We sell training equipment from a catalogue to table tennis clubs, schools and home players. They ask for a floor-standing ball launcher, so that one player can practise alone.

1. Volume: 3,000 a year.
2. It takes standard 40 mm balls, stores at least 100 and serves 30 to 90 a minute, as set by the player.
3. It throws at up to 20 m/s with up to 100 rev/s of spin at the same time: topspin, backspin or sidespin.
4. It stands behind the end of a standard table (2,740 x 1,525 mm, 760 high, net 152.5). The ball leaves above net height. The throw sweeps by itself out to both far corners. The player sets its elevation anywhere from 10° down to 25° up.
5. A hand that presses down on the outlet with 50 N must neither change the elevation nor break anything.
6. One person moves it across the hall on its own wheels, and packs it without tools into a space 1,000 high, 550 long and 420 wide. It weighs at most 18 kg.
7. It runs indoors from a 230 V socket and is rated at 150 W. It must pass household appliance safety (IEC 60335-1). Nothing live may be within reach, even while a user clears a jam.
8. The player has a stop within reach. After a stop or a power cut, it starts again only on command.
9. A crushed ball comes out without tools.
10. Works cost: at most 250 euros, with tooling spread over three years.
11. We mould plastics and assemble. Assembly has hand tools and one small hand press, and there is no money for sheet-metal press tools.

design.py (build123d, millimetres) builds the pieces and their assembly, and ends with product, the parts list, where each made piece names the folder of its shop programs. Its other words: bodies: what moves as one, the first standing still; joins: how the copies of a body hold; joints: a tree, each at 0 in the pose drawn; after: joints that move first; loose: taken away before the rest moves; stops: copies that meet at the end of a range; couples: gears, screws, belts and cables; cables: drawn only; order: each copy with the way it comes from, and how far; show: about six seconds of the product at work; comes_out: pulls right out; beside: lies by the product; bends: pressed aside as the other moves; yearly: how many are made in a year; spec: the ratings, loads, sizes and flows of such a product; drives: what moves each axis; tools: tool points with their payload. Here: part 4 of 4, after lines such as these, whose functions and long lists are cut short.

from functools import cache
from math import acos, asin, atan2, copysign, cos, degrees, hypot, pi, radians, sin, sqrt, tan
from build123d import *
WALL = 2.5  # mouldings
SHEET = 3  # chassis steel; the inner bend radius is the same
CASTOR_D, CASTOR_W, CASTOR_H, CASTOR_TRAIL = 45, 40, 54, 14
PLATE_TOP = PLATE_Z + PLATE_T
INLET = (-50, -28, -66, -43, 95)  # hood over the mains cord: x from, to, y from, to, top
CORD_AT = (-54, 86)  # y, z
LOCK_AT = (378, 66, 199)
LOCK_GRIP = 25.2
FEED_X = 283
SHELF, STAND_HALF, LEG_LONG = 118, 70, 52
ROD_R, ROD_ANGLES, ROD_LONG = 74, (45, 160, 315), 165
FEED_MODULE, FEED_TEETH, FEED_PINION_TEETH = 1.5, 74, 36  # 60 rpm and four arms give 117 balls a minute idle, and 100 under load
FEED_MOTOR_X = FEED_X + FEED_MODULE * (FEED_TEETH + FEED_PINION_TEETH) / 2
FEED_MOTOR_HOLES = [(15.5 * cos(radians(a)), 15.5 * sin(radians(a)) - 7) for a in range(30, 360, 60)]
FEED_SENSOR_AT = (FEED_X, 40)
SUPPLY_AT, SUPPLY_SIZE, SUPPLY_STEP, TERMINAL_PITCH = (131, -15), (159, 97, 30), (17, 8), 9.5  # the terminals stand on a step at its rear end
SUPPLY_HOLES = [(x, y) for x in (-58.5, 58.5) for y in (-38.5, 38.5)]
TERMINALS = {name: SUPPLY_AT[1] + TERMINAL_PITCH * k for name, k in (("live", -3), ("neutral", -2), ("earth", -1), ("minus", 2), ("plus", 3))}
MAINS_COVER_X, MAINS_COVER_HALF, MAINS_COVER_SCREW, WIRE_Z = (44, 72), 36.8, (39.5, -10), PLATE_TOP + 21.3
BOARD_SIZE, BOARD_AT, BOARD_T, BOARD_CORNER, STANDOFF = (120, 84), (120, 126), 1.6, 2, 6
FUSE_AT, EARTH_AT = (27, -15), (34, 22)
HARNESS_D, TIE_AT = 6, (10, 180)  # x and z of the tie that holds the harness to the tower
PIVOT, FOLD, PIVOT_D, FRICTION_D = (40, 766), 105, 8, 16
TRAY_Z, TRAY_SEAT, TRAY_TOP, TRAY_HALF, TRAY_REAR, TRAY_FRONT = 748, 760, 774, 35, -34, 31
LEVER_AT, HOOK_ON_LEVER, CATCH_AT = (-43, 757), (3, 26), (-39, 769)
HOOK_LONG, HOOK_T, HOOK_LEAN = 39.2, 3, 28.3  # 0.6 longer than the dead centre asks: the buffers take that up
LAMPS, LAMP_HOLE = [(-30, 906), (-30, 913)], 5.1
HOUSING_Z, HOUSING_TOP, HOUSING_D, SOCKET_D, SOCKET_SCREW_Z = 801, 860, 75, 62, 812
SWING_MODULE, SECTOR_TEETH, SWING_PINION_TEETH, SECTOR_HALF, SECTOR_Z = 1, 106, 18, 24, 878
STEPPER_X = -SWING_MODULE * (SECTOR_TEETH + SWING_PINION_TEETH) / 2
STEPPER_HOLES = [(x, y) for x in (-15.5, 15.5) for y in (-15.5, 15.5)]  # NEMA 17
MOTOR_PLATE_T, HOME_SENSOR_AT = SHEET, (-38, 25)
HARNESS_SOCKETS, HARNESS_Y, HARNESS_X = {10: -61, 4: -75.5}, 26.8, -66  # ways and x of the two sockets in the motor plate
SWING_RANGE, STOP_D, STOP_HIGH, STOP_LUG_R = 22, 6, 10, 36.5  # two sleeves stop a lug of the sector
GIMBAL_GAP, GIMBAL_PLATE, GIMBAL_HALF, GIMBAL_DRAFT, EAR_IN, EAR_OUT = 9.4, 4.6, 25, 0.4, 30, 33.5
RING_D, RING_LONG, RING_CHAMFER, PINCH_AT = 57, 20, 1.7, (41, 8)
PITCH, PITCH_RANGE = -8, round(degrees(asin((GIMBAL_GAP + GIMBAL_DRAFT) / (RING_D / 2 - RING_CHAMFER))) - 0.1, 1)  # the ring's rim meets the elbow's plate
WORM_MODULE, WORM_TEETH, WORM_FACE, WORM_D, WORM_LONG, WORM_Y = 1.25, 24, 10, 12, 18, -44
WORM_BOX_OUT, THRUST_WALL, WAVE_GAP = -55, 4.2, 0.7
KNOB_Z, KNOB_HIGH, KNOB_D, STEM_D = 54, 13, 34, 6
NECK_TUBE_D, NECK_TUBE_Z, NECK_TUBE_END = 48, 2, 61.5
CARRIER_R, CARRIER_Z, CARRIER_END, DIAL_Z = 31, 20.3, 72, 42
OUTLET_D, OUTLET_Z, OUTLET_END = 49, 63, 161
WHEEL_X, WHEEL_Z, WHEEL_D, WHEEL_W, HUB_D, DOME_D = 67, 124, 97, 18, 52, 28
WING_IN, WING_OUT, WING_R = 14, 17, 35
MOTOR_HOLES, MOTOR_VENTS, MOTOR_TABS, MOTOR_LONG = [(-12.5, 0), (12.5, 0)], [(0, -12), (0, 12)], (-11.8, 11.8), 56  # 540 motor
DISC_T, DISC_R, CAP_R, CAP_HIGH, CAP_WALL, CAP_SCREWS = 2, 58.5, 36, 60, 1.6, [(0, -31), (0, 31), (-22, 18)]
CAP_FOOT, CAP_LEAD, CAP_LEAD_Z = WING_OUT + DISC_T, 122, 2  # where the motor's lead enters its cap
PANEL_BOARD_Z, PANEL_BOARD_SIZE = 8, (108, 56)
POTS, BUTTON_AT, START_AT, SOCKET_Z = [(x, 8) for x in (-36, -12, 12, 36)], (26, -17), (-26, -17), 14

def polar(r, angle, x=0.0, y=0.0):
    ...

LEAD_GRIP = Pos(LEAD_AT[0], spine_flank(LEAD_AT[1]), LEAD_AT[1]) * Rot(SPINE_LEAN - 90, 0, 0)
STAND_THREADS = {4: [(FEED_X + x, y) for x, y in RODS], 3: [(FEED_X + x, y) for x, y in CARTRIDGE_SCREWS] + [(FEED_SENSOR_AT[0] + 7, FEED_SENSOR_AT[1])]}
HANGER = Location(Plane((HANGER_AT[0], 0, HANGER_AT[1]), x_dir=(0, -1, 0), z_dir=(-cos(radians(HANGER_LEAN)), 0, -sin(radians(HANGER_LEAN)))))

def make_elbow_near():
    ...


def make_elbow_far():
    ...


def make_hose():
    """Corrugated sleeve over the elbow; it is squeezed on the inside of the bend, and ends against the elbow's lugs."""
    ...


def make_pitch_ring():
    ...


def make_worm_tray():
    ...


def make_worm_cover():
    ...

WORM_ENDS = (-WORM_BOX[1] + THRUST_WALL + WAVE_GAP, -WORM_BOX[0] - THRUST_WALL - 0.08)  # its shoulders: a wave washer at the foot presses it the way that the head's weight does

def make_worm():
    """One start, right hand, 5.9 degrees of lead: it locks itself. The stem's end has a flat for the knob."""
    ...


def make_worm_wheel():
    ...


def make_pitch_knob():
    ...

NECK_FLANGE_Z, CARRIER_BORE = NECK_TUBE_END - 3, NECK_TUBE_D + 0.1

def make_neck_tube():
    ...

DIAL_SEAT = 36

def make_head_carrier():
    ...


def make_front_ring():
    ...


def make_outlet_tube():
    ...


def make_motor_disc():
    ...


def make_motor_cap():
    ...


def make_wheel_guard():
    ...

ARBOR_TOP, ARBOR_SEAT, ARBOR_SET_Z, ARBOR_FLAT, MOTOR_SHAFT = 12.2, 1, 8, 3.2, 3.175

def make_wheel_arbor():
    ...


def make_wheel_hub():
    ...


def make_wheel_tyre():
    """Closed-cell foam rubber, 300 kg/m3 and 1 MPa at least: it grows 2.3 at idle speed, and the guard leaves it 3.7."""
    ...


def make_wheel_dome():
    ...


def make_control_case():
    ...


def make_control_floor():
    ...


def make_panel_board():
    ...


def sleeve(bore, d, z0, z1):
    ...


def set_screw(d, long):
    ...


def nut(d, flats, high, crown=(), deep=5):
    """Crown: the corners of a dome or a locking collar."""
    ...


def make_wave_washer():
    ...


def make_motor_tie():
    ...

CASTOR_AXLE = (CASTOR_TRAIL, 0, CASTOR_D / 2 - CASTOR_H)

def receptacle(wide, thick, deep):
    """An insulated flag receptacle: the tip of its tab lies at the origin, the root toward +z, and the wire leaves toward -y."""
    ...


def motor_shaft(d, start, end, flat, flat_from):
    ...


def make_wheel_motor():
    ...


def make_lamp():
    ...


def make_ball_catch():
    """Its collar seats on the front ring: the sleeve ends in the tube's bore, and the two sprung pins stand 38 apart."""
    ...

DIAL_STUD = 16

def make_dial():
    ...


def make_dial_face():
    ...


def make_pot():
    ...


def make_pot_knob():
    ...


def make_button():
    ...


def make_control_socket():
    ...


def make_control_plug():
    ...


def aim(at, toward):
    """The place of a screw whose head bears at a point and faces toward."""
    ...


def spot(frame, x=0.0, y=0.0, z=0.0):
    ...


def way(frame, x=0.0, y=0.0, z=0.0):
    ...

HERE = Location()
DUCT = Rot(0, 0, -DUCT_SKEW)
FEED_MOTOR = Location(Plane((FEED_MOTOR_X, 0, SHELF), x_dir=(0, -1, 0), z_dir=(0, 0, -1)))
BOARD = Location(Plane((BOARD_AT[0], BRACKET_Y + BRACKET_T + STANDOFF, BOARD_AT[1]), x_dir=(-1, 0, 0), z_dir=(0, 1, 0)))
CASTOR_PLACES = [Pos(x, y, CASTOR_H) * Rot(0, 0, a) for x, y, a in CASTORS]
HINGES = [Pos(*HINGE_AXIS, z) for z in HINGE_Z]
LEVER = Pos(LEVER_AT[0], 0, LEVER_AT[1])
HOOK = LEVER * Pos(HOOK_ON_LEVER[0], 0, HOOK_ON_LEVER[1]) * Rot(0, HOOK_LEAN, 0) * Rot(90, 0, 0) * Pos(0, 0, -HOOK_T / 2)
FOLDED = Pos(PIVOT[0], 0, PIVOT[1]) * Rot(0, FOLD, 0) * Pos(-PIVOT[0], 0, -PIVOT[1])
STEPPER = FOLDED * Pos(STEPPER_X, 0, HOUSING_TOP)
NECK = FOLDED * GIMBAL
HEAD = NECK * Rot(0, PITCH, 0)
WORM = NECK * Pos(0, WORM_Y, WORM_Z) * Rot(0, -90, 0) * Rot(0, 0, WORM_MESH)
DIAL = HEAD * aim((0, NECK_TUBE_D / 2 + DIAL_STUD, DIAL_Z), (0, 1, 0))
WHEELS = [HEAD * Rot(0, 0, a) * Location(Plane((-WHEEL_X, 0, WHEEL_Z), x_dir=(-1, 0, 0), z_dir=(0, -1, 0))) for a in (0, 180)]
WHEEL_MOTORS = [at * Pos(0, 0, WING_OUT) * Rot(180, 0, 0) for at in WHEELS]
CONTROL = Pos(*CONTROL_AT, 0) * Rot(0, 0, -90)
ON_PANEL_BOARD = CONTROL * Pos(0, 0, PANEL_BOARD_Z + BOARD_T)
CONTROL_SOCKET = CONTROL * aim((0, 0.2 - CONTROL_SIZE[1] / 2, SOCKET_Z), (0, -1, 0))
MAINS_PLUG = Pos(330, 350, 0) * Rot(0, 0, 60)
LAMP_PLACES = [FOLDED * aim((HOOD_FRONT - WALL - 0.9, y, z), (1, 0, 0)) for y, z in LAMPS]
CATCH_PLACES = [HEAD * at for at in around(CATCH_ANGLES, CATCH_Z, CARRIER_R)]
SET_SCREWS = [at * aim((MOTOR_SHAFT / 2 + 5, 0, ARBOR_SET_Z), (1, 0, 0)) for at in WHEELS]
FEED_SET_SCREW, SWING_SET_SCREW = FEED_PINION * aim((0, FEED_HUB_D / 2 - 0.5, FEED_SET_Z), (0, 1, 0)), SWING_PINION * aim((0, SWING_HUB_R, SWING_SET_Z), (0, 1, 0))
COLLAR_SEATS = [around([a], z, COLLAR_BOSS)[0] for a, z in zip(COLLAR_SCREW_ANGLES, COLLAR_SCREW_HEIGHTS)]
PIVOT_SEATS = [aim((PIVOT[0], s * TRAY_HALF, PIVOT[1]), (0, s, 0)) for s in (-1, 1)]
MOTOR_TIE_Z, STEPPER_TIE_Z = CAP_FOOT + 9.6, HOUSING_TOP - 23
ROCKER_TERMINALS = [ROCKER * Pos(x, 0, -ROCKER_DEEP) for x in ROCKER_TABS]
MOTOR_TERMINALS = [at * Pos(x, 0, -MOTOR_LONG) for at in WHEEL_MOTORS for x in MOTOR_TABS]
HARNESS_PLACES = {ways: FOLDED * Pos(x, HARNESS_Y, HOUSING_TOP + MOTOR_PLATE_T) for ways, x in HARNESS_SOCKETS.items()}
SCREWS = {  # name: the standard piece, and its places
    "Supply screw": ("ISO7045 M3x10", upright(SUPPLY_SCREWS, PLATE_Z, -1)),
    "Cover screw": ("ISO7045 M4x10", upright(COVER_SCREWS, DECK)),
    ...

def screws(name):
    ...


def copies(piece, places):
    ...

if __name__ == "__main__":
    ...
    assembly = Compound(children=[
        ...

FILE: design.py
        *copies(make_lamp(), LAMP_PLACES),  # Lamp
        FOLDED * make_elbow_near(),  # Elbow near half-1
        FOLDED * make_elbow_far(),  # Elbow far half-1
        FOLDED * make_hose(),  # Hose-1
        NECK * make_worm_tray(),  # Worm tray-1
        NECK * make_worm_cover(),  # Worm cover-1
        WORM * make_worm(),  # Worm-1
        WORM * Pos(0, 0, WORM_ENDS[0] - WAVE_GAP + 0.07) * make_wave_washer(),  # Worm wave washer-1
        WORM * Pos(0, 0, KNOB_Z) * make_pitch_knob(),  # Pitch knob-1
        HEAD * Pos(0, WORM_Y + WORM_FACE / 2, 0) * Rot(90, 0, 0) * make_worm_wheel(),  # Worm wheel-1
        HEAD * make_pitch_ring(),  # Pitch ring-1
        HEAD * aim((0, EAR_OUT + 0.2, 0), (0, 1, 0)) * sleeve(3.7, 11, 0, 1),  # Trunnion washer-1
        HEAD * aim((PINCH_AT[0], 5.4, PINCH_AT[1]), (0, 1, 0)) * nut(4, 7, 3.2, [(3.3, 3.2), (2.8, 5), (0, 5)]),  # Ring pinch nut-1
        HEAD * make_neck_tube(),  # Neck tube-1
        HEAD * make_head_carrier(),  # Head carrier-1
        DIAL * make_dial(),  # Spin dial-1
        DIAL * make_dial_face(),  # Spin dial face-1
        HEAD * make_front_ring(),  # Front ring-1
        HEAD * make_outlet_tube(),  # Outlet tube-1
        *copies(make_ball_catch(), CATCH_PLACES),  # Ball catch
        *copies(make_wheel_motor(), WHEEL_MOTORS),  # Wheel motor
        *copies(motor_shaft(MOTOR_SHAFT, -5.4, 13, 0, 0), WHEEL_MOTORS),  # Wheel motor shaft
        *copies(receptacle(2.8, 0.5, 5.5), MOTOR_TERMINALS),  # Motor receptacle
        *copies(make_motor_tie(), [at * Pos(0, 0, MOTOR_TIE_Z) * Rot(0, 0, CAP_LEAD - 45) for at in WHEELS]),  # Motor tie
        *copies(make_wheel_arbor(), WHEELS),  # Wheel arbor
        *copies(set_screw(3, 5), SET_SCREWS),  # Arbor set screw
        *copies(make_wheel_hub(), WHEELS),  # Wheel hub
        *copies(make_wheel_tyre(), WHEELS),  # Wheel tyre
        *copies(make_wheel_dome(), WHEELS),  # Wheel dome
        *copies(make_motor_disc(), WHEELS),  # Motor disc
        *copies(make_motor_cap(), WHEELS),  # Motor cap
        *copies(make_wheel_guard(), WHEELS),  # Wheel guard
        CONTROL * make_control_case(),  # Control case-1
        CONTROL * make_control_floor(),  # Control floor-1
        CONTROL * Pos(0, 0, PANEL_BOARD_Z) * make_panel_board(),  # Panel board-1
        *copies(make_pot(), [ON_PANEL_BOARD * Pos(*at) for at in POTS]),  # Potentiometer
        *copies(make_pot_knob(), [ON_PANEL_BOARD * Pos(*at) for at in POTS]),  # Control knob
        ON_PANEL_BOARD * Pos(*BUTTON_AT) * make_button(),  # Stop button-1
        ON_PANEL_BOARD * Pos(*START_AT) * make_button(),  # Start button-1
        CONTROL_SOCKET * make_control_socket(),  # Control socket-1
        CONTROL_SOCKET * make_control_plug(),  # Control plug-1
        *screws("Supply screw"),  # Supply screw
        *screws("Cover screw"),  # Cover screw
        *screws("Tower screw"),  # Tower screw
        *screws("Stand screw"),  # Stand screw
        *screws("Bracket screw"),  # Bracket screw
        *screws("Board screw"),  # Board screw
        *screws("Fuse screw"),  # Fuse screw
        *screws("Earth screw"),  # Earth screw
        *screws("Mains cover screw"),  # Mains cover screw
        *screws("Cartridge screw"),  # Cartridge screw
        *screws("Feed gear screw"),  # Feed gear screw
        *screws("Feed motor screw"),  # Feed motor screw
        *screws("Feed sensor screw"),  # Feed sensor screw
        *screws("Duct screw"),  # Duct screw
        *screws("Foot screw"),  # Foot screw
        *screws("Foot pinch screw"),  # Foot pinch screw
        *screws("Shell screw"),  # Shell screw
        *screws("Nose screw"),  # Nose screw
        *screws("Trim screw"),  # Trim screw
        *screws("Spine screw"),  # Spine screw
        *screws("Stirrer screw"),  # Stirrer screw
        *screws("Shell hinge screw"),  # Shell hinge screw
        *screws("Door hinge screw"),  # Door hinge screw
        *screws("Collar screw"),  # Collar screw
        *screws("Hanger screw"),  # Hanger screw
        *screws("Pivot screw"),  # Pivot screw
        *screws("Lock cam screw"),  # Lock cam screw
        *screws("Socket screw"),  # Socket screw
        *screws("Stepper screw"),  # Stepper screw
        *screws("Home sensor screw"),  # Home sensor screw
        *screws("Housing screw"),  # Housing screw
        *screws("Stop screw"),  # Stop screw
        *screws("Turret screw"),  # Turret screw
        *screws("Box screw"),  # Box screw
        *screws("Lid screw"),  # Lid screw
        *screws("Elbow screw"),  # Elbow screw
        *screws("Worm box screw"),  # Worm box screw
        *screws("Trunnion screw"),  # Trunnion screw
        *screws("Ring pinch screw"),  # Ring pinch screw
        *screws("Front ring screw"),  # Front ring screw
        *screws("Wheel motor screw"),  # Wheel motor screw
        *screws("Wheel screw"),  # Wheel screw
        *screws("Cap screw"),  # Cap screw
        *screws("Guard screw"),  # Guard screw
        *screws("Control box screw"),  # Control box screw
    ])


# ---------------------------------------------------------------- product

MAGENTA, BLACK, GREY, SILVER = "#b92a9c plastic", "#1c1c1f plastic", "#55565c plastic", "#cfd0d4 paint"
STEEL, STAINLESS, ALUMINIUM, PROFILE = "mild steel S235", "stainless steel 303", "aluminium 6061-T6", "aluminium 6063-T6"
HOOK_STEEL, BRASS, NYLON, ACETAL, DIE_CAST = "structural steel S355", "brass C360", "PA6-GF30", "acetal (POM)", "aluminium A380"


def thread(d, start, end, male=False):
    return {"male": male, "d": d, "pitch": {3: 0.5, 4: 0.7, 5: 0.8, 6: 1, 8: 1.25, 16: 1}[d], "from": list(start), "to": list(end)}


def tapped(d, spots, z0, z1):
    return [thread(d, (x, y, z0), (x, y, z1)) for x, y in spots]


def made(material, finish, **more):
    return {"material": material, "finish": finish, **more}


def bought(name, material, finish, grams, **more):
    return {"bought": name, "material": material, "finish": finish, "grams": grams, **more}


MADE = {
    "Base plate": made(STEEL, "black paint"),
    "Base cover": made("ABS V0", BLACK),
    "Side shell": made("ABS V0", MAGENTA),
    "Door": made("ABS V0", MAGENTA),

    "Spine": made("ABS V0", BLACK),
    "Column trim": made("ABS", SILVER),
    "Nose strip": made("ABS V0", BLACK),
    "Neck ring": made("ABS", SILVER),
    "Bowl": made("ABS", MAGENTA),
    "Column tower": made(STEEL, "zinc steel"),
    "Feeder stand": made(STEEL, "zinc steel", threads=tapped(4, STAND_THREADS[4], SHELF, SHELF - SHEET)),
    "Board bracket": made(STEEL, "zinc steel"),
    "Mains cover": made("ABS V0", BLACK),
    "Main board": made("FR4", "green plastic"),
    "Feed cartridge": made(ALUMINIUM, "aluminium"),
    "Feed shaft": made(STAINLESS, "steel"),
    "Feed gear": made(ACETAL, "white plastic"),
    "Feed pinion": made("PA6", "black plastic"),
    "Feed pinion hub": made(BRASS, "brass"),
    "Feed pan": made("ABS", BLACK),
    "Feed throat": made("PC", "clear"),
    "Feed rotor": made(ACETAL, "white plastic"),
    "Shaft sleeve": made(PROFILE, "aluminium"),
    "Stirring bar": made("TPU", GREY),
    "Duct near half": made("ABS", BLACK),
    "Duct far half": made("ABS", BLACK),
    "Duct hatch": made("PC", "clear"),
    "Column foot": made(PROFILE, "aluminium"),
    "Column": made(PROFILE, "aluminium"),
    "Cable channel": made(PROFILE, "aluminium"),
    "Collar": made(NYLON, GREY),
    "Box hanger": made(STEEL, "zinc steel"),
    "Pivot pin": made(STAINLESS, "steel"),
    "Latch lever": made(NYLON, GREY),
    "Latch hook": made(HOOK_STEEL, "blackened steel"),
    "Joint cap": made("PP", "#f4e23a plastic"),
    "Hinge flange": made(NYLON, GREY),
    "Swing housing": made(ALUMINIUM, "aluminium"),
    "Turret": made(ALUMINIUM, "aluminium"),
    "Motor plate": made(STEEL, "zinc steel"),
    "Swing pinion": made(BRASS, "brass"),
    "Swing sector": made(ACETAL, "white plastic"),
    "Swing box near half": made("ABS", MAGENTA),
    "Swing box far half": made("ABS", MAGENTA),
    "Swing lid": made("ABS", MAGENTA),
    "Elbow near half": made(NYLON, GREY),
    "Elbow far half": made(NYLON, GREY),
    "Worm tray": made(NYLON, "#6c7178 plastic"),
    "Worm cover": made(NYLON, "#6c7178 plastic"),
    "Worm": made(STAINLESS, "steel"),
    "Pitch knob": made("PA6", "#e6e6ea plastic"),
    "Worm wheel": made(BRASS, "brass"),
    "Pitch ring": made(NYLON, "#77787e plastic"),
    "Neck tube": made(ALUMINIUM, "aluminium"),
    "Head carrier": made(DIE_CAST, "#c838a8 paint", threads=[thread(6, (0, DIAL_SEAT, DIAL_Z), (0, CARRIER_BORE / 2, DIAL_Z))]),
    "Front ring": made(ALUMINIUM, "#4a4a50 paint"),
    "Outlet tube": made(ALUMINIUM, "aluminium"),
    "Wheel arbor": made(ALUMINIUM, "aluminium"),
    "Wheel hub": made(NYLON, "#7b8088 plastic"),
    "Wheel tyre": made("foam", "#b82238 rubber"),
    "Wheel dome": made(ALUMINIUM, "chrome"),
    "Motor disc": made("ABS", "#2c2c30 plastic"),
    "Motor cap": made("ABS", BLACK),
    "Wheel guard": made("PC", "clear"),
    "Control case": made("ABS", "white plastic"),
    "Control floor": made("ABS", "white plastic"),
    "Panel board": made("FR4", "green plastic"),
}
CASTOR, GEAR_MOTOR = "twin-wheel castor 45, M8 x 20, brake, 30 kg", "gear motor 37 mm, 24 V, 60 rpm, 0.5 N m"
STEPPER_NAME, CAN_MOTOR = "two-phase stepper motor, NEMA 17 face, 34 long, D shaft 5, 1 A, 0.26 N m", "small brushed DC motor 540, 24 V, 9000 rpm"
CAM_LOCK, BUTT_HINGE, SWITCH = "cam lock with high head 16 x 25", "butt hinge 30 x 22, steel", "lit rocker switch 31 x 14, 1-pole, 10 A, 230 V"
THIN_BEARING, DIAL_NAME, SENSOR = "thin section bearing 50 x 65 x 7, radial, 6.1 kN", "dial knob 34 with M6 x 16 stud", "reflective optical sensor module 5 V"
BOUGHT = {
    "Castor stem": bought(CASTOR, "zinc steel", "zinc steel", 17, threads=[thread(8, (0, 0, 0), (0, 0, PLATE_TOP - CASTOR_H), True)]),
    "Castor hood": bought(CASTOR, "pa6", "black plastic", 25),
    "Castor wheels": bought(CASTOR, "pa6", "black plastic", 24),
    "Castor spacer": bought("spacer sleeve 8.2 x 16 x 12", "steel", "blackened steel", 14),
    "Standoff": bought("hexagon standoff M3 x 6, male and female", "brass", "brass", 1, threads=[thread(3, (0, 0, 0), (0, 0, -5), True), thread(3, (0, 0, STANDOFF), (0, 0, 1))]),
    "Power supply": bought("enclosed power supply 24 V 150 W, 6.5 A, 159 x 97 x 30", "aluminium", "aluminium", 480, threads=tapped(3, SUPPLY_HOLES, 0, 3)),
    "Fuse holder": bought("covered fuse holder 5 x 20 with fuse T4A 250 V", "pa6", "black plastic", 6),
    "Earth tag": bought("ring terminal M4, insulated", "copper", "yellow plastic", 1),
    "Earth serrated washer": bought("serrated lock washer M4 DIN 6798 A, 4.3 x 8", "spring steel", "zinc steel", 0.2),
    "Earth spring washer": bought("spring lock washer M4 DIN 127 B, 4.1 x 7.6 x 0.9", "spring steel", "zinc steel", 0.2),
    "Mains cord grip": bought("strain relief bushing, hole 12, round cord 7", "pa6", "black plastic", 1),
    "Lead grip": bought("strain relief bushing, hole 12, round cord 5", "pa6", "black plastic", 1),
    "Mains plug": bought("earthed mains plug 10 A 250 V, moulded on its cord", "pvc", "black plastic", 35),
    "Mains switch": bought(SWITCH, "pa6", "black plastic", 7),
    "Switch rocker": bought(SWITCH, "pc", "#e01820 plastic", 1),
    "Switch receptacle": bought("fully insulated flag receptacle 6.3 x 0.8, 300 V", "pa66", "blue plastic", 1),
    "Lock barrel": bought(CAM_LOCK, "zinc die-cast", "chrome", 22, threads=[thread(16, (0, 0, 0), (0, 0, -25), True)]),
    "Lock plug": bought(CAM_LOCK, "zinc die-cast", "zinc steel", 18, threads=[thread(4, (0, 0, -LOCK_GRIP - 1.9), (0, 0, 8 - LOCK_GRIP))]),
    "Lock cam": bought("straight lock cam 30, square 6", "zinc steel", "zinc steel", 6),
    "Lock nut": bought("thin lock nut M16 x 1", "zinc steel", "zinc steel", 2, threads=[thread(16, (0, 0, -WALL), (0, 0, -WALL - 2.5))]),
    "Shell hinge leaf": bought(BUTT_HINGE, "zinc steel", "zinc steel", 4),
    "Door hinge leaf": bought(BUTT_HINGE, "zinc steel", "zinc steel", 3),
    "Feed bearing outer ring": {"bought": "BEARING 608"},
    "Feed bearing inner ring": {"bought": "BEARING 608"},
    "Bearing spacer": bought("spacer ring 8.2 x 12 x 2", "steel", "steel", 1),
    "Cross pin": bought("slotted spring pin ISO 8752 3 x 16, heavy duty, 6.32 kN", "spring steel", "oiled spring steel", 0.528, flexible=True),
    "Feed gear washer": bought("large washer 4.3 x 12 x 1", "zinc steel", "zinc steel", 0.8),
    "Feed motor": bought(GEAR_MOTOR, "steel", "zinc steel", 158, threads=tapped(3, FEED_MOTOR_HOLES, 0, -3.5)),
    "Feed motor shaft": bought(GEAR_MOTOR, "steel", "steel", 7),
    "Feed sensor": bought(SENSOR, "pbt", "black plastic", 2),
    "Home sensor": bought(SENSOR, "pbt", "black plastic", 2),
    "Stirrer washer": bought("large washer 3.2 x 9 x 0.8", "zinc steel", "zinc steel", 0.35),
    "Hatch insert": {"bought": "INSERT M4x6"},
    "Hatch screw": bought("knurled thumb screw M4 x 8, with collar, head 16 x 9.5", "zinc steel", "zinc steel", 8, threads=[thread(4, (0, 0, 0), (0, 0, -8), True)]),
    "Tie rod": {"bought": f"ROD M4x{ROD_LONG}"},
    "Tie rod nut": {"bought": "DIN1587 M4"},
    **{name: bought(f"half-length grooved dowel ISO 8741, 4 x {long}", "steel", "steel", long / 10) for name, long in (("Lever pin", 8), ("Hook pin", 10), ("Catch pin", 12))},
    "Feed set screw": {"bought": "ISO4026 M4x5"},
    "Swing set screw": {"bought": "ISO4026 M3x5"},
    "Collar washer": {"bought": "ISO7089 M4"},
    "Latch buffer": bought("stick-on rubber bumper 10 x 5, 70 Shore A", "rubber", "black rubber", 0.3),
    "Friction washer": bought("fibre washer 8.2 x 16 x 0.8", "vulcanised fibre", "black plastic", 0.1),
    "Pivot washer": bought("large or penny washer ISO7093 M5, 15 x 1", "steel", "blackened steel", 1.2),
    "Pivot spring": bought("disc spring DIN 2093 A, 12.5 x 6.2 x 0.7, 660 N", "spring steel 51CrV4", "blackened steel", 0.5, flexible=True),
    "Swing stop": bought("aluminium round spacer M3 x 10, plain, outside 6", "aluminium", "aluminium", 0.55),
    **{name: bought(f"cable tie 2.5 x {long}, nylon, 80 N", "pa66", "black plastic", long / 330, flexible=True) for name, long in (("Tower tie", 100), ("Motor tie", 160), ("Stepper tie", 200))},
    "Swing bearing outer ring": bought(THIN_BEARING, "bearing steel", "steel", 30),
    "Swing bearing inner ring": bought(THIN_BEARING, "bearing steel", "steel", 22),
    "Swing motor": bought(STEPPER_NAME, "laminated steel", "black paint", 216, threads=tapped(3, STEPPER_HOLES, 0, -4.5)),
    "Swing motor shaft": bought(STEPPER_NAME, "stainless steel 303", "ground steel", 4),
    **{f"{name} socket": bought(f"keyed snap-in panel socket, {ways} ways, 3 mm pitch, 5 A", "pa66", "white plastic", 0.3 * ways) for name, ways in (("Swing", 10), ("Head", 4))},
    **{f"{name} plug": bought(f"keyed latching plug, {ways} ways, 3 mm pitch, 5 A", "pa66", "white plastic", 0.2 * ways) for name, ways in (("Swing", 10), ("Head", 4))},
    "Lamp": {"bought": "LED 5", "finish": "#c01028 plastic"},
    "Hose": bought("corrugated rubber hose 49 x 60", "rubber", "black rubber", 24),
    "Worm wave washer": bought("light wave spring washer 6.4 x 12 x 0.25, one wave, 1.2 free, 40 N/mm", "spring steel", "blackened steel", 0.16, flexible=True),
    "Trunnion washer": bought("large washer 3.7 x 11 x 1", "zinc steel", "zinc steel", 0.7),
    "Ring pinch nut": {"bought": "ISO10511 M4"},
    "Spin dial": bought(DIAL_NAME, "aluminium", "aluminium", 22, threads=[thread(6, (0, 0, 0), (0, 0, -DIAL_STUD), True)]),
    "Spin dial face": bought(DIAL_NAME, "abs", GREY, 0.5),
    "Ball catch": bought("spring plunger M5 x 10 with collar, acetal pin, stroke 2, 2 to 4 N", "steel", "blackened steel", 1.5, threads=[thread(5, (0, 0, 0), (0, 0, -9.4), True)]),
    "Wheel motor": bought(CAN_MOTOR, "steel", "zinc steel", 158, threads=tapped(3, MOTOR_HOLES, 0, -3.5)),
    "Wheel motor shaft": bought(CAN_MOTOR, "steel", "steel", 1),
    "Motor receptacle": bought("fully insulated flag receptacle 2.8 x 0.5", "pa66", "red plastic", 0.3),
    "Arbor set screw": {"bought": "ISO4026 M3x5"},
    "Potentiometer": bought("board potentiometer 9 mm, 10k linear, D shaft 6", "steel", "zinc steel", 4),
    "Control knob": bought("control knob for shaft 6 mm D, 15 x 14, white", "abs", "white plastic", 2),
    "Stop button": bought("tactile push button 12 x 12 with tall red cap", "pa6", "#e01820 plastic", 3),
    "Start button": bought("tactile push button 12 x 12 with tall white cap", "pa6", "white plastic", 3),
    "Control socket": bought("round snap-in panel socket, 8 pins", "pa6", "black plastic", 3),
    "Control plug": bought("round plug, 8 pins, moulded on 5.5 m of lead", "pvc", "#1d2f7a plastic", 10),
}
BLACK_SCREWS = ("Nose screw", "Spine screw", "Ring pinch screw", "Front ring screw")


def one(*names):
    return [name if name[-1].isdigit() and "-" in name else f"{name}-1" for name in names]


def every(name, count=None):
    return [f"{name}-{k + 1}" for k in range(count or len(SCREWS[name][1]))]


def put(names, toward=None, travel=0):
    step = {"put": one(names) if isinstance(names, str) and names[0] != "@" else [names] if isinstance(names, str) else names}
    return {**step, "from": list(toward), "travel": travel} if toward else step


def drive_in(name, numbers=None):
    """A step for each screw of that name."""
    standard, places = SCREWS[name]
    return [put(f"{name}-{k + 1}", way(at, z=1), float(standard.split("x")[1]) + 2) for k, at in enumerate(places) if numbers is None or k in numbers]


def tied(name):
    return {"put": one(name), "in_place": "tied"}


def group(name, *steps):
    return {"group": name, "steps": list(steps)}


def cable(d, finish, *stops):
    """Through stops (body, point) or (body, point, direction); it runs on smoothly where no direction is given."""
    points = [Vector(*stop[1]) for stop in stops]
    ways = [((points[min(k + 1, len(points) - 1)] - p).normalized() if k < len(points) - 1 else Vector()) + ((p - points[k - 1]).normalized() if k else Vector()) for k, p in enumerate(points)]
    return {"d": d, "finish": finish, "through": [[stop[0], list(stop[1]), list(stop[2]) if len(stop) > 2 else list(w.normalized())] for stop, w in zip(stops, ways)]}


def on(body, frame, *points):
    return [(body, spot(frame, *p[:3]), *([way(frame, *p[3:])] if p[3:] else [])) for p in points]


def hinge(name, carrier, at, axis, **more):
    return {"name": name, "type": "hinge", "on": carrier, "moves": name, "at": at, "axis": axis, **more}


UP, DOWN, NEAR, FAR, FRONT, REAR = (0, 0, 1), (0, 0, -1), (0, -1, 0), (0, 1, 0), (1, 0, 0), (-1, 0, 0)
ERECT_UP, ERECT_DOWN, OUTWARD = way(FOLDED, z=1), way(FOLDED, z=-1), way(HEAD, z=1)
WHEEL_NAMES = ("upper wheel", "lower wheel")
LEVER_SHUT, LEVER_CLEAR, CAP_LIFT = 186, 110, 340


def hook_on_catch(lever):
    """The hook's angle at which it points at the catch pin."""
    eye = (LEVER * Rot(0, -lever, 0) * Pos(HOOK_ON_LEVER[0], 0, HOOK_ON_LEVER[1])).position
    return degrees(atan2(CATCH_AT[0] - eye.X, CATCH_AT[1] - eye.Z)) - HOOK_LEAN + lever


def wheel_steps(k):
    n, motor_side, free_side = k + 1, way(WHEELS[k], z=1), way(WHEELS[k], z=-1)
    return [put([f"Wheel motor-{n}", f"Wheel motor shaft-{n}"], motor_side, 30), *drive_in("Wheel motor screw", (2 * k, 2 * k + 1)),
            put(f"Wheel arbor-{n}", free_side, 50), put(f"Arbor set screw-{n}", way(WHEELS[k], x=1), 8),
            group(f"wheel {n}", put(f"Wheel hub-{n}"), put(f"Wheel tyre-{n}", free_side, 22)), put(f"@wheel {n}", free_side, 50),
            put(f"Wheel dome-{n}", free_side, 30), *drive_in("Wheel screw", (k,)),
            put(f"Motor disc-{n}", motor_side, 65), put([f"Motor receptacle-{2 * k + tab}" for tab in (1, 2)], motor_side, 10), tied(f"Motor tie-{n}"),
            put(f"Motor cap-{n}", motor_side, 65), *drive_in("Cap screw", range(3 * k, 3 * k + 3)),
            put(f"Wheel guard-{n}", free_side, 60), *drive_in("Guard screw", range(3 * k, 3 * k + 3))]


ORDER = [
    put("Base plate"),
    put(every("Castor spacer", 4), DOWN, 20),
    *[put([f"Castor {part}-{n}" for part in ("stem", "hood", "wheels")], DOWN, 25) for n in range(1, 5)],
    put("Base cover", UP, 40), *drive_in("Cover screw"), put("Mains cord grip", REAR, 20),
    put("Power supply", UP, 30), *drive_in("Supply screw"),
    put("Fuse holder", UP, 35), *drive_in("Fuse screw"), *[put(name, UP, 35) for name in ("Earth serrated washer", "Earth tag", "Earth spring washer")], *drive_in("Earth screw"),
    put("Mains cover", UP, 40), *drive_in("Mains cover screw"),
    put("Column tower", UP, 40), *drive_in("Tower screw"),
    put("Board bracket", UP, 40), *drive_in("Bracket screw"), put(every("Standoff", 4), FAR, 10), put("Main board", FAR, 60), *drive_in("Board screw"),
    group("feeder", put("Feeder stand"), put("Feed cartridge", DOWN, 80), *drive_in("Cartridge screw"), put("Feed sensor", DOWN, 45), *drive_in("Feed sensor screw"),
          put(one("Feed bearing outer ring", "Feed bearing inner ring"), DOWN, 45), put(["Feed bearing outer ring-2", "Feed bearing inner ring-2"], UP, 12),
          group("spindle", put("Feed shaft"), put("Cross pin-2", REAR, 20), put("Bearing spacer-2", DOWN, 70)), put("@spindle", UP, 70), put("Bearing spacer-1", DOWN, 40), put("Cross pin-1", REAR, 100),
          put("Feed gear", DOWN, 40), put("Feed gear washer", DOWN, 5), *drive_in("Feed gear screw"),
          put(one("Feed motor", "Feed motor shaft"), UP, 100), *drive_in("Feed motor screw"),
          group("pinion", put("Feed pinion"), put("Feed pinion hub", UP, 10)), put("@pinion", DOWN, 40), put("Feed set screw", way(FEED_SET_SCREW, z=1), 8)),
    put("@feeder", UP, 180), *drive_in("Stand screw"),
    put("Feed pan", UP, 190), put("Feed rotor", UP, 190), put("Shaft sleeve", UP, 130),
    group("duct", put("Duct near half"), put(every("Hatch insert", 2), way(DUCT, y=1), 10), put("Duct far half", way(DUCT, y=1), 20), *drive_in("Duct screw"),
          put("Duct hatch", UP, 30), put(every("Hatch screw", 2), way(DUCT, y=1), 10)), put("@duct", UP, 180),
    put("Feed throat", UP, 140), put(every("Tie rod", 3), UP, 170),
    # the harness is laid in the open grooves of foot and channel before these go on, and tied after
    put("Column foot", UP, 50), *drive_in("Foot screw"), put("Column", UP, 50), *drive_in("Foot pinch screw"), put("Cable channel", REAR, 30), tied("Tower tie"),
    group("shell", put("Side shell"), put(one("Mains switch", "Switch rocker"), NEAR, 35), put(every("Switch receptacle", 3), FAR, 15)), {"put": ["@shell"], "path": [[0, 0, 19], [0, -190, 0]]}, *drive_in("Shell screw"),
    put("Nose strip", FRONT, 70), *drive_in("Nose screw"),
    group("door", put("Door"), put(one("Lock barrel", "Lock plug"), FAR, 40), put("Lock nut", NEAR, 30), put("Lock cam", NEAR, 5), *drive_in("Lock cam screw")),
    {"put": ["@door"], "path": [[0, 0, 13], [0, 190, 0]]},
    *[put([f"Shell hinge leaf-{n}", f"Door hinge leaf-{n}"], REAR, 15) for n in (1, 2)], *drive_in("Shell hinge screw"), *drive_in("Door hinge screw"),
    group("spine", put("Spine"), put("Column trim", UP, 15), *drive_in("Trim screw"), put("Lead grip", way(LEAD_GRIP, z=1), 15)), put("@spine", UP, 500), *drive_in("Spine screw"),
    put("Neck ring", UP, 50), put("Bowl", UP, 50), put(every("Tie rod nut", 3), UP, 150), put("Stirring bar", UP, 130), put("Stirrer washer", UP, 130), *drive_in("Stirrer screw"),
    put("Collar", UP, 80), *[put(f"Collar washer-{k + 1}", way(at, z=1), 5) for k, at in enumerate(COLLAR_SEATS)], *drive_in("Collar screw"), put(every("Latch buffer", 2), UP, 25),
    put("Box hanger", way(HANGER, z=1), 10), *drive_in("Hanger screw"),
    group("turret", put("Turret"), put(one("Swing bearing outer ring", "Swing bearing inner ring"), ERECT_DOWN, 15), put(["Swing bearing outer ring-2", "Swing bearing inner ring-2"], ERECT_UP, 40)),
    group("swing drive", put("Motor plate"), put(one("Swing motor", "Swing motor shaft"), ERECT_DOWN, 30), *drive_in("Stepper screw"), put("Home sensor", ERECT_UP, 25), *drive_in("Home sensor screw"), put("Swing pinion", ERECT_UP, 20),
          put("Swing set screw", way(SWING_SET_SCREW, z=1), 8), put(one("Swing socket", "Head socket"), ERECT_UP, 25)),
    group("lid", put("Swing lid"), *[{"put": [f"Lamp-{n}"], "path": [way(FOLDED, x=-12), way(FOLDED, z=-55)]} for n in (2, 1)]),
    group("elbow", put("Elbow near half"), put("Pitch ring", way(NECK, y=1), 60), put("Elbow far half", way(NECK, y=1), 40), *drive_in("Elbow screw"), put("Trunnion washer", way(NECK, y=1), 5), *drive_in("Trunnion screw"),
          put("Worm tray", way(NECK, y=-1), 25), put("Worm wheel", way(NECK, y=-1), 20), group("worm", put("Worm"), put("Worm wave washer", way(WORM, z=-1), 8)), put("@worm", way(NECK, y=-1, z=-0.25), 20),
          put("Worm cover", way(NECK, y=-1), 25), *drive_in("Worm box screw"), put("Pitch knob", way(WORM, z=1), 15), {"put": ["Hose-1"], "along": "Elbow far half-1"}),
    group("head", put("Head carrier"), put("Neck tube", OUTWARD, 170),
          group("outlet", put("Front ring"), put("Outlet tube", OUTWARD, 30), *[put(f"Ball catch-{k + 1}", way(at, z=1), 15) for k, at in enumerate(CATCH_PLACES)]),
          put("@outlet", OUTWARD, 110), *drive_in("Front ring screw"), put(one("Spin dial", "Spin dial face"), way(HEAD, y=1), 20), *wheel_steps(0), *wheel_steps(1)),
    group("top", put("Hinge flange"), put("Catch pin", NEAR, 40), put("Swing housing", ERECT_UP, 25), *drive_in("Socket screw"), put("@turret", ERECT_UP, 45),
          put("@swing drive", ERECT_UP, 70), *drive_in("Housing screw"), put(every("Swing stop", 2), ERECT_UP, 30), *drive_in("Stop screw"),
          put("Swing sector", ERECT_UP, 30), put("@lid", ERECT_UP, 30), put("@elbow", ERECT_UP, 65), *drive_in("Turret screw"),
          put("Swing box near half", NEAR, 90), *drive_in("Box screw", (0,)), *drive_in("Lid screw", (0, 1)),
          put("@head", OUTWARD, 40), put("Ring pinch nut", way(HEAD, y=1), 8), *drive_in("Ring pinch screw")),
    put("@top", (1, 0, 0.5), 120), put(every("Friction washer", 2), ERECT_DOWN, 70), put("Pivot pin", NEAR, 75),
    *[put(f"{name}-{k + 1}", way(PIVOT_SEATS[k % 2], z=1), 5) for name, count in (("Pivot washer", 2), ("Pivot spring", 4)) for k in range(count)], *drive_in("Pivot screw"),
    *[{"put": [plug], "path": [way(FOLDED, z=-9), [0, 30, 0]]} for plug in one("Swing plug", "Head plug")], tied("Stepper tie"),
    put("Swing box far half", FAR, 90), *drive_in("Box screw", (1,)), *drive_in("Lid screw", (2, 3)),
    put("Joint cap", UP, 100),
    group("latch", put("Latch lever"), put("Latch hook", FRONT, 30), put("Hook pin", NEAR, 15)), put("@latch", (-1, 0, 0.6), 50), put("Lever pin-1", NEAR, 40), put("Lever pin-2", FAR, 40),
    group("control box", put("Control case"), put("Control socket", way(CONTROL_SOCKET, z=1), 15),
          group("panel", put("Panel board"), put(every("Potentiometer", 4), UP, 10), put(one("Stop button", "Start button"), UP, 10)), put("@panel", DOWN, 40),
          put("Control floor", DOWN, 20), *drive_in("Control box screw"), put(every("Control knob", 4), UP, 15), put("Control plug", way(CONTROL_SOCKET, z=1), 15)),
    put("@control box", UP, 60), put("Mains plug", UP, 40),
]

# Each wheel's lead hangs free from the lid to its motor, in a loop that outlasts the roll.
HEAD_LEADS = [(22, -58, 44), (14, -80, 64), (-1, -80, 80), (-20, -58, 86), (-39, -30, 87)], [(34, 28, 34), (56, 23, 44), (73, 23, 62), (58, 23, 81)]

HARNESS_END = (HARNESS_X, 24.3, STEPPER_TIE_Z + 2)  # where its sleeve ends, above the tie
SWING_LEADS, HEAD_LEAD = [on("fold", at, (0, 0, 9, 0, 0, 1)) for at in HARNESS_PLACES.values()]  # where the wires leave the two sockets
SWITCH_ENDS = [on("base", at, (0, -15, -1.3, 0, -1, 0)) for at in ROCKER_TERMINALS]
LEAD_COIL = [(*polar(90, 180 - 45 * k, 0, 295), 52 - 8 * k / 11) for k in range(67)]  # the control lead, 5 m outside the base, lies coiled beside it


def to_terminal(name, above=0.0):
    """Through its slot in the mains cover, and under its screw on the supply."""
    return on("base", HERE, *[(x, TERMINALS[name], WIRE_Z + above, 1, 0, 0) for x in (MAINS_COVER_X[0] - 1, SUPPLY_AT[0] - SUPPLY_SIZE[0] / 2 + 7)])


# Mains, 100 to 240 V, 3 A: plug, cord, fuse, rocker and supply in the live core; the rocker's lamp has its own neutral; the earth core goes to its screw on the base plate and on to the supply.
# 24 V, 6.5 A, from the supply to main board J1, and through its relay to the drivers; with all motors at their limits it gives 5.1 A. 5 V, 0.3 A, from the board's regulator: controller, sensors, lamps and control box.
# Feed motor, held to 0.53 A, which is 45 N on a jammed ball: DRV8871 on J2, feed lead. Feed sensor: J3, sensor lead.
# Swing motor, 1 A a phase, which is 0.3 A of the 24 V: A4988 module on J4. Home sensor and lamps: J5. These by the harness and its 10-way plug.
# Wheel motors, 1.5 A each and held to 2.1 A: a DRV8870 and a shunt each, on J6 and J7, by the harness and its 4-way plug. The controller reads the shunts, and switches off a wheel that stalls.
# Control box: four potentiometers, start and stop button, on J8 by the control lead. Stop, a pulled lead or a mains failure clears a latch, which drops the relay and gates all drivers until start is pressed.
CABLES = [
    cable(7, "#3a3a40 rubber", *on("base", MAINS_PLUG, (0, 0, 11, -1, 0, 0)), *on("base", HERE, (312, 285, 45), (298, 215, 220), (285, 180, 370), (276, 163, 412), (260, 138, 436), (238, 124, 448), (212, 138, 438), (186, 161, 412), (150, 150, 380), (112, 95, 362), (95, 10, 341), (58, -47, 310), (-9, -58, 288), (-46, -61, 260), (-65, -60, 220), (-74, -58, 173), (-79, -56, 122), (INLET[0] - 7, *CORD_AT, 1, 0, 0), (0, *CORD_AT, 1, 0, 0))),
    cable(2.5, "brown plastic", *on("base", HERE, (0, *CORD_AT, 1, 0, 0), (22, -51, 92), (FUSE_AT[0], FUSE_AT[1] - 18, 96, 0, 1, 0))),
    cable(2.5, "brown plastic", *SWITCH_ENDS[2], *on("base", HERE, (28, -44, 155), (27, -35, 120), (FUSE_AT[0], FUSE_AT[1] - 11, 100, 0, 0, -1))),
    cable(2.5, "brown plastic", *SWITCH_ENDS[1], *on("base", HERE, (24, -49, 150), (33, -46, 108)), *to_terminal("live")),
    cable(2.5, "blue plastic", *on("base", HERE, (0, *CORD_AT, 1, 0, 0), (24, -55, 87), (35, -41, 90)), *to_terminal("neutral")),
    cable(2.5, "blue plastic", *SWITCH_ENDS[0], *on("base", HERE, (18, -53, 155), (34, -39, 112)), *to_terminal("neutral", 2.4)),
    cable(2.5, "yellow plastic", *on("base", HERE, (0, *CORD_AT, 1, 0, 0), (28, -57, 84), (40, -42, 82), (39, -12, 84), (EARTH_AT[0], EARTH_AT[1] - 16, 77.4, 0, 1, 0))),
    cable(2.5, "yellow plastic", *on("base", HERE, (EARTH_AT[0], EARTH_AT[1] - 16, 77.4, 0, -1, 0.7), (36, -6, 90), (35, -17, 95)), *to_terminal("earth")),
    cable(2.5, "red plastic", *on("base", BOARD, (53, -24, BOARD_T + 8, 1, 0, 0.3)), *on("base", HERE, (46, 50, 104), (35, 26, 99)), *to_terminal("plus")),
    cable(2.5, "black plastic", *on("base", BOARD, (53, -28, BOARD_T + 8, 1, 0, 0.3)), *on("base", HERE, (43, 53, 99), (31, 22, 95)), *to_terminal("minus")),
    cable(3.5, "black rubber", *on("base", BOARD, (-52, 22, BOARD_T + 5, -1, 0, 1)), *on("base", HERE, (215, 58, 175), (250, 76, 192), (310, 76, 205), (352, 48, 222), (FEED_MOTOR_X + 7, 11, SHELF + 60, 0, 0, -1))),
    cable(3, "black rubber", *on("base", BOARD, (-52, -20, BOARD_T + 5, -1, 0, 1)), *on("base", HERE, (195, 56, 106), (230, 52, 108), (FEED_SENSOR_AT[0] - 10, FEED_SENSOR_AT[1], 113, 1, 0, 0))),
    cable(5, "black rubber", *on("base", BOARD, (12, 36, BOARD_T + 5, 0, 1, 0.3)), *on("base", HERE, (88, 48, 196), (64, 24, 234), (48, 12, 258)), *on("base", LEAD_GRIP, (0, 0, -10, 0, 0, 1), (0, 0, 8, 0, 0, 1)), *on("base", HERE, (50, 85, 262), (62, 130, 170), (0, 190, 110), (-70, 240, 66), *LEAD_COIL), *on("base", CONTROL_SOCKET, (0, 0, 44, 0, 0, -1))),
    cable(4, "grey plastic", *on("base", CONTROL_SOCKET, (0, 0, -10, 0, 0, -1)), *on("base", ON_PANEL_BOARD, (-4, -22, 5, 0, 1, 0))),
    cable(HARNESS_D, "black rubber", *on("base", BOARD, (40, 36, BOARD_T + 5, 1, 0.6, 0.3)), *on("base", HERE, (52, 47, 178), (26, 33.5, 180, -1, -0.1, 0), (TIE_AT[0], 33.9, TIE_AT[1], -1, 0, 0), (-14, 30, 178), (-31, 14, 186), (-33, 0, 204, 0, 0, 1), (-33, 0, 250, 0, 0, 1), (-33, 0, 670, 0, 0, 1), (-35, 3, 690, 0, 0.1, 1), (-34, 13, 718), (-20, 30, 735), (4, 40, 752), (30, 44, 764)),
          *on("fold", FOLDED, (35.5, 42, 776), (34.6, 28, 786), (35.5, 11, 790.7), (33.5, 3, 797, 0, 0.3, 1), (31, 17, 805), (10, 33.5, 805), (-22, 29, 808), (-48, 26, 813), (HARNESS_X, 24.3, STEPPER_TIE_Z - 4, 0, 0, 1), HARNESS_END)),
    *[cable(3.5, "black rubber", *on("base", BOARD, (*socket, BOARD_T + 5, 0, 0, 1), (*arch, BOARD_T + 14), (40, 36, BOARD_T + 7))) for socket, arch in (((-12, 36), (14, 29)), ((54, -1), (48, 16)))],
    *[cable(3, "black rubber", *on("fold", FOLDED, HARNESS_END), *on("fold", at, (0, 0, -14, 0, 0, 1))) for at in HARNESS_PLACES.values()],
    cable(3, "black rubber", *SWING_LEADS, *on("fold", FOLDED, (-68, 18, 884), (-79, 0, 882), (-75, -24, 872), (-72, -32, 856), (-68, -34, 840), (STEPPER_X, -26, 831, 0, 1, 0))),
    cable(2.5, "black rubber", *SWING_LEADS, *on("fold", FOLDED, (-57, 32, 878), (-52, 30, 872), (HOME_SENSOR_AT[0] - 10, HOME_SENSOR_AT[1], 865.5, 1, -0.5, -0.5))),
    *[cable(1.2, colour, *SWING_LEADS, *on("fold", FOLDED, (-62, 22, 892), (-55, s - 5, z)), *on("fold", at, (s, 0, -4, 0, 0, 1)))
      for at, (_, z) in zip(LAMP_PLACES, LAMPS) for s, colour in ((-1.2, "red plastic"), (1.2, "black plastic"))],
    *[cable(3, "black rubber", *HEAD_LEAD, *on("fold", FOLDED, (-68 + 1.6 * s, 29, 887 + 1.6 * s), (-46, 31, 891.5 + 1.6 * s), (-24, 30, 891.5 + 1.6 * s), (-2, 33, 891.5 + 1.6 * s), (22, 27, 890 + 1.6 * s), (34, 2 * s + 4, 891), (34.5, 2 * s, 903, 0, 0, 1)),
            *on("swing", FOLDED, (38, 10 * s, 920), (41, 24 * s, 940)), *on("swing", NECK, (28, 35 * s, 0), (27, 35 * s, 22)), *on("roll", HEAD, *HEAD_LEADS[s > 0]),
            *on("roll", WHEELS[s > 0], *[(*polar(r, CAP_LEAD), CAP_FOOT + CAP_LEAD_Z, *polar(-1, CAP_LEAD), 0) for r in (CAP_R + 1, 26)], (*polar(19.4, CAP_LEAD), MOTOR_TIE_Z + 1, 0, 0, 1))) for s in (-1, 1)],
    # above the tie, each lead's two cores run up beside the can without their sheath
    *[cable(1.5, colour, *on("roll", wheel, *[(*polar(r, CAP_LEAD - turn * x), z, 0, 0, 1) for r, turn, z in ((19.2, 0.2, MOTOR_TIE_Z + 1), (18.7, 0.3, MOTOR_TIE_Z + 6), (18.7, 0.3, CAP_FOOT + 46))], over, (x, 6.7, WING_OUT + MOTOR_LONG + 1, 0, -1, 0)))
      for wheel in WHEELS for x, over, colour in zip(MOTOR_TABS, ((-11.4, 13, 72), (4, 14.5, 73)), ("black plastic", "red plastic"))],
]

LOCKED = [  # screws that turn, shake or hold a setting, and the threads that they sit in
    *[(f"{name}-{n}", seat) for n in (1, 2) for name, seat in (("Ball catch", "Front ring-1"), ("Wheel screw", f"Wheel arbor-{n}"), ("Arbor set screw", f"Wheel arbor-{n}"))],
    *[(copy, f"Wheel motor-{k // 2 + 1}") for k, copy in enumerate(every("Wheel motor screw"))],
    *[(copy, "Feeder stand-1") for copy in every("Tie rod", 3)],
    *[(copy, f"{seat}-1") for name, seat in (("Feed gear screw", "Feed shaft"), ("Stirrer screw", "Feed shaft"), ("Collar screw", "Column"), ("Pivot screw", "Pivot pin"), ("Socket screw", "Swing housing"),
                                             ("Stepper screw", "Swing motor"), ("Turret screw", "Turret"), ("Front ring screw", "Front ring")) for copy in every(name)],
    one("Swing set screw", "Swing pinion"), one("Feed set screw", "Feed pinion hub"),
]

product = {
    "name": "Table tennis ball launcher",
    "yearly": 3000,
    "pieces": {**{name: {"folder": name.lower().replace(" ", "_"), **entry} for name, entry in MADE.items()}, **BOUGHT,
               **{name: {"bought": standard, "finish": "blackened steel" if name in BLACK_SCREWS else "zinc steel"} for name, (standard, _) in SCREWS.items()}},
    "bodies": {
        "base": one("Base plate"),
        **{f"castor {n}": [f"Castor hood-{n}"] for n in range(1, 5)},
        **{f"castor wheels {n}": [f"Castor wheels-{n}"] for n in range(1, 5)},
        "door": one("Door", "Lock barrel", "Lock nut") + every("Door hinge leaf", 2) + every("Door hinge screw"),
        "lock": one("Lock plug", "Lock cam", "Lock cam screw"),
        "feed": one("Feed shaft", "Feed gear", "Feed gear washer", "Feed gear screw", "Feed rotor", "Shaft sleeve", "Stirring bar", "Stirrer washer", "Stirrer screw")
        + [c for name in ("Feed bearing inner ring", "Bearing spacer", "Cross pin") for c in every(name, 2)],
        "feed motor": one("Feed motor shaft", "Feed pinion", "Feed pinion hub", "Feed set screw"),
        "lever": one("Latch lever", "Hook pin"),
        "hook": one("Latch hook"),
        "cap": one("Joint cap"),
        "fold": one("Hinge flange", "Catch pin", "Swing housing", "Motor plate", "Swing motor", "Stepper tie", "Home sensor", "Home sensor screw", "Swing box near half", "Swing box far half", "Swing lid", "Swing socket", "Swing plug", "Head socket", "Head plug")
        + every("Swing bearing outer ring", 2) + every("Lamp", 2) + every("Swing stop", 2) + [c for name in ("Socket screw", "Stepper screw", "Housing screw", "Stop screw", "Box screw", "Lid screw") for c in every(name)],
        "swing motor": one("Swing motor shaft", "Swing pinion", "Swing set screw"),
        "swing": one("Turret", "Swing sector", "Elbow near half", "Elbow far half", "Hose", "Worm tray", "Worm cover") + every("Swing bearing inner ring", 2) + every("Turret screw") + every("Elbow screw") + every("Worm box screw"),
        "knob": one("Worm", "Worm wave washer", "Pitch knob"),
        "pitch": one("Pitch ring", "Worm wheel", "Neck tube", "Trunnion washer", "Trunnion screw", "Ring pinch screw", "Ring pinch nut"),
        "roll": one("Head carrier", "Front ring", "Outlet tube") + every("Motor receptacle", 4) + [c for name in ("Ball catch", "Wheel motor", "Motor tie", "Motor disc", "Motor cap", "Wheel guard") for c in every(name, 2)]
        + [c for name in ("Front ring screw", "Wheel motor screw", "Cap screw", "Guard screw") for c in every(name)],
        "dial": one("Spin dial", "Spin dial face"),
        **{body: [f"{name}-{k + 1}" for name in ("Wheel motor shaft", "Wheel arbor", "Arbor set screw", "Wheel hub", "Wheel tyre", "Wheel dome", "Wheel screw")] for k, body in enumerate(WHEEL_NAMES)},
    },
    "joins": [
        *[[ring, "Feed shaft-1", "press"] for ring in every("Feed bearing inner ring", 2)],  # a push fit between the cross pins
        *[[f"{ring}-{n}", seat, "press"] for n in (1, 2) for ring, seat in (("Feed bearing outer ring", "Feed cartridge-1"), ("Cross pin", "Feed shaft-1"), ("Hatch insert", "Duct near half-1"), ("Lever pin", "Collar-1"))],
        *[[f"Swing bearing {ring} ring-{n}", seat, "press"] for n in (1, 2) for ring, seat in (("inner", "Turret-1"), ("outer", "Swing housing-1"))],  # light push fits
        *[one(a, b) + ["press"] for a, b in (("Stirring bar", "Feed shaft"), ("Feed pinion", "Feed pinion hub"), ("Pitch knob", "Worm"), ("Hook pin", "Latch lever"), ("Catch pin", "Hinge flange"))],
        *[one(f"{name} plug", f"{name} socket") + ["press"] for name in ("Control", "Swing", "Head")],  # plugs and receptacles pull off by hand
        *[[copy, "Mains switch-1", "press"] for copy in every("Switch receptacle", 3)],
        *[[copy, f"Wheel motor-{k // 2 + 1}", "press"] for k, copy in enumerate(every("Motor receptacle", 4))],
        *[one(a, b) + ["snap"] for a, b in (("Mains cord grip", "Base cover"), ("Lead grip", "Spine"), ("Mains switch", "Side shell"), ("Control socket", "Control case"), ("Swing socket", "Motor plate"), ("Head socket", "Motor plate"))],
        one("Column", "Column foot") + ["clamp"], one("Neck tube", "Pitch ring") + ["clamp"],
        *[[f"{piece}-{n}", seat, "glue"] for n in (1, 2) for piece, seat in (("Wheel tyre", f"Wheel hub-{n}"), ("Lamp", "Swing lid-1"), ("Latch buffer", "Collar-1"))],
        *[[copy, seat, "glue"] for copy, seat in LOCKED],  # medium thread locker, which a key undoes
        *[one(a, b) + ["tie"] for a, b in (("Tower tie", "Column tower"), ("Stepper tie", "Swing motor"), ("Motor tie-1", "Wheel motor-1"), ("Motor tie-2", "Wheel motor-2"))],
        *[[c, "Panel board-1", "solder"] for c in every("Potentiometer", 4) + one("Stop button", "Start button")],
        *[[f"Control knob-{n}", f"Potentiometer-{n}", "press"] for n in range(1, 5)],  # each sits on its potentiometer's shaft, and turns with it
    ],

    "joints": [  # the knobs, the buttons, the mains rocker and the castors' brakes move as they are sold, and have no joints here
        *[hinge(f"castor {k + 1}", "base", spot(at), UP) for k, at in enumerate(CASTOR_PLACES)],
        *[hinge(f"castor wheels {k + 1}", f"castor {k + 1}", spot(at, *CASTOR_AXLE), way(at, y=1)) for k, at in enumerate(CASTOR_PLACES)],
        hinge("door", "base", spot(HINGES[0]), UP, range=[0, 165], after={"lock": 90}, holds_by=one("Lock cam", "Feeder stand")),
        hinge("lock", "door", list(LOCK_AT), FAR, range=[0, 90], holds_by=one("Lock plug", "Lock barrel")),
        hinge("feed", "base", [FEED_X, 0, SHELF], DOWN),
        hinge("feed motor", "base", spot(FEED_MOTOR), DOWN),
        hinge("lever", "base", spot(LEVER), NEAR, range=[-27, LEVER_SHUT], holds_by="hand"),  # when shut it lies past centre on its stop, and the buffers keep it there
        hinge("hook", "lever", spot(HOOK, z=HOOK_T / 2), FAR, range=[0, 170], after={"lever": LEVER_SHUT}, holds_by="hand"),  # it swings free until it is laid over the catch pin
        {"name": "cap", "type": "slide", "on": "base", "moves": "cap", "at": [0, 0, TRAY_SEAT], "axis": UP, "range": [0, CAP_LIFT], "loose": True, "after": {"lever": LEVER_CLEAR}},
        hinge("fold", "base", [PIVOT[0], 0, PIVOT[1]], FAR, range=[-FOLD, 0], after={"lever": LEVER_CLEAR}, holds_by=one("Friction washer", "Hinge flange")),  # it stays where it is left; folded it lies on its heel, and erect it is latched
        hinge("swing", "fold", spot(FOLDED, z=HOUSING_TOP), ERECT_UP, range=[-SWING_RANGE, SWING_RANGE]),
        hinge("swing motor", "fold", spot(STEPPER), ERECT_UP),
        hinge("knob", "swing", spot(WORM), way(WORM, z=1), range=[-WORM_TEETH * (PITCH_RANGE - PITCH), WORM_TEETH * (PITCH_RANGE + PITCH)]),
        hinge("pitch", "swing", spot(NECK), way(NECK, y=1), range=[-PITCH_RANGE - PITCH, PITCH_RANGE - PITCH], holds_by=one("Worm", "Worm wheel")),
        hinge("roll", "pitch", spot(HEAD, z=DIAL_Z), OUTWARD, range=[-90, 90], after={"dial": 180}, holds_by=one("Spin dial", "Neck tube")),
        {"name": "dial", "type": "screw", "on": "roll", "moves": "dial", "at": spot(DIAL), "axis": way(DIAL, z=1), "pitch": 1, "range": [0, 360 * (DIAL_SEAT - NECK_TUBE_D / 2 + 0.5)], "comes_out": True},
        *[hinge(name, "roll", spot(at), way(at, z=1)) for name, at in zip(WHEEL_NAMES, WHEELS)],
    ],
    "stops": [
        {"joint": "fold", "at": 0, "between": one("Hinge flange", "Collar")},
        {"joint": "fold", "at": -FOLD, "between": one("Hinge flange", "Collar")},
        {"joint": "lever", "at": LEVER_SHUT, "between": one("Latch lever", "Collar")},
        *[{"joint": "swing", "at": s * SWING_RANGE, "between": ["Swing sector-1", stop]} for s, stop in zip((-1, 1), every("Swing stop", 2))],
        *[{"joint": "pitch", "at": s * PITCH_RANGE - PITCH, "between": one("Pitch ring", "Elbow near half")} for s in (-1, 1)],
        *[{"joint": "roll", "at": a, "between": one("Head carrier", "Pitch ring")} for a in (-90, 90)],
    ],
    "bends": [[buffer, "Hinge flange-1"] for buffer in every("Latch buffer", 2)],
    "couples": [
        {"follows": "feed motor", "drive": "feed", "ratio": -FEED_TEETH / FEED_PINION_TEETH, "between": one("Feed pinion", "Feed gear")},
        {"follows": "swing motor", "drive": "swing", "ratio": -SECTOR_TEETH / SWING_PINION_TEETH, "between": one("Swing pinion", "Swing sector")},
        {"follows": "pitch", "drive": "knob", "ratio": -1 / WORM_TEETH, "between": one("Worm wheel", "Worm")},
    ],
    "drives": [
        {"joint": "feed", "by": one("Feed motor", "Feed motor shaft"), "rated": 1, "peak": 1.9, "speed": 150},
        {"joint": "swing", "by": one("Swing motor", "Swing motor shaft"), "rated": 0.75, "peak": 1.4, "speed": 150},
        *[{"joint": name, "by": [f"Wheel motor-{k + 1}", f"Wheel motor shaft-{k + 1}"], "rated": 0.028, "peak": 0.053, "speed": 48000} for k, name in enumerate(WHEEL_NAMES)],
    ],
    "tools": [{"on": "Outlet tube-1", "at": spot(HEAD, z=WHEEL_Z), "payload_kg": 0.003}],
    "cables": CABLES,
    "beside": one("Mains plug", "Control case"),
    "order": ORDER,
    "show": [
        {"move": {"lever": LEVER_CLEAR}, "seconds": 0.4},
        {"move": {"cap": CAP_LIFT}, "seconds": 0.4},
        {"move": {"fold": -FOLD}, "seconds": 1.2},
        *[{"move": {"lever": a, "hook": hook_on_catch(a)}, "seconds": 0.15} for a in (LEVER_CLEAR, 130, 150, LEVER_SHUT)],
        {"move": {"knob": -290, "dial": 180}, "seconds": 0.6},
        {"move": {"roll": 45}, "seconds": 0.5},
        {"move": {"dial": 0}, "seconds": 0.2},
        *[{"move": {"swing": a, "feed": 150 * (k + 1), "upper wheel": 2000 * (k + 1), "lower wheel": 1400 * (k + 1)}, "seconds": 1, "steady": True} for k, a in enumerate((SWING_RANGE - 1, 1 - SWING_RANGE, 0))],
    ],
    "spec": {
        "grams": 15200, "volts": 230, "watts": 150,
        "loads": [  # a hand on the outlet, and on a wheel's motor
            {"on": "Outlet tube-1", "newtons": 50, "way": way(HEAD, x=1), "at": spot(HEAD, x=-OUTLET_D / 2, z=OUTLET_END - 4)},
            {"on": "Motor cap-1", "newtons": 50, "way": way(WHEELS[0], z=-1), "at": spot(WHEELS[0], z=CAP_FOOT + CAP_HIGH)},
        ],
    },
}
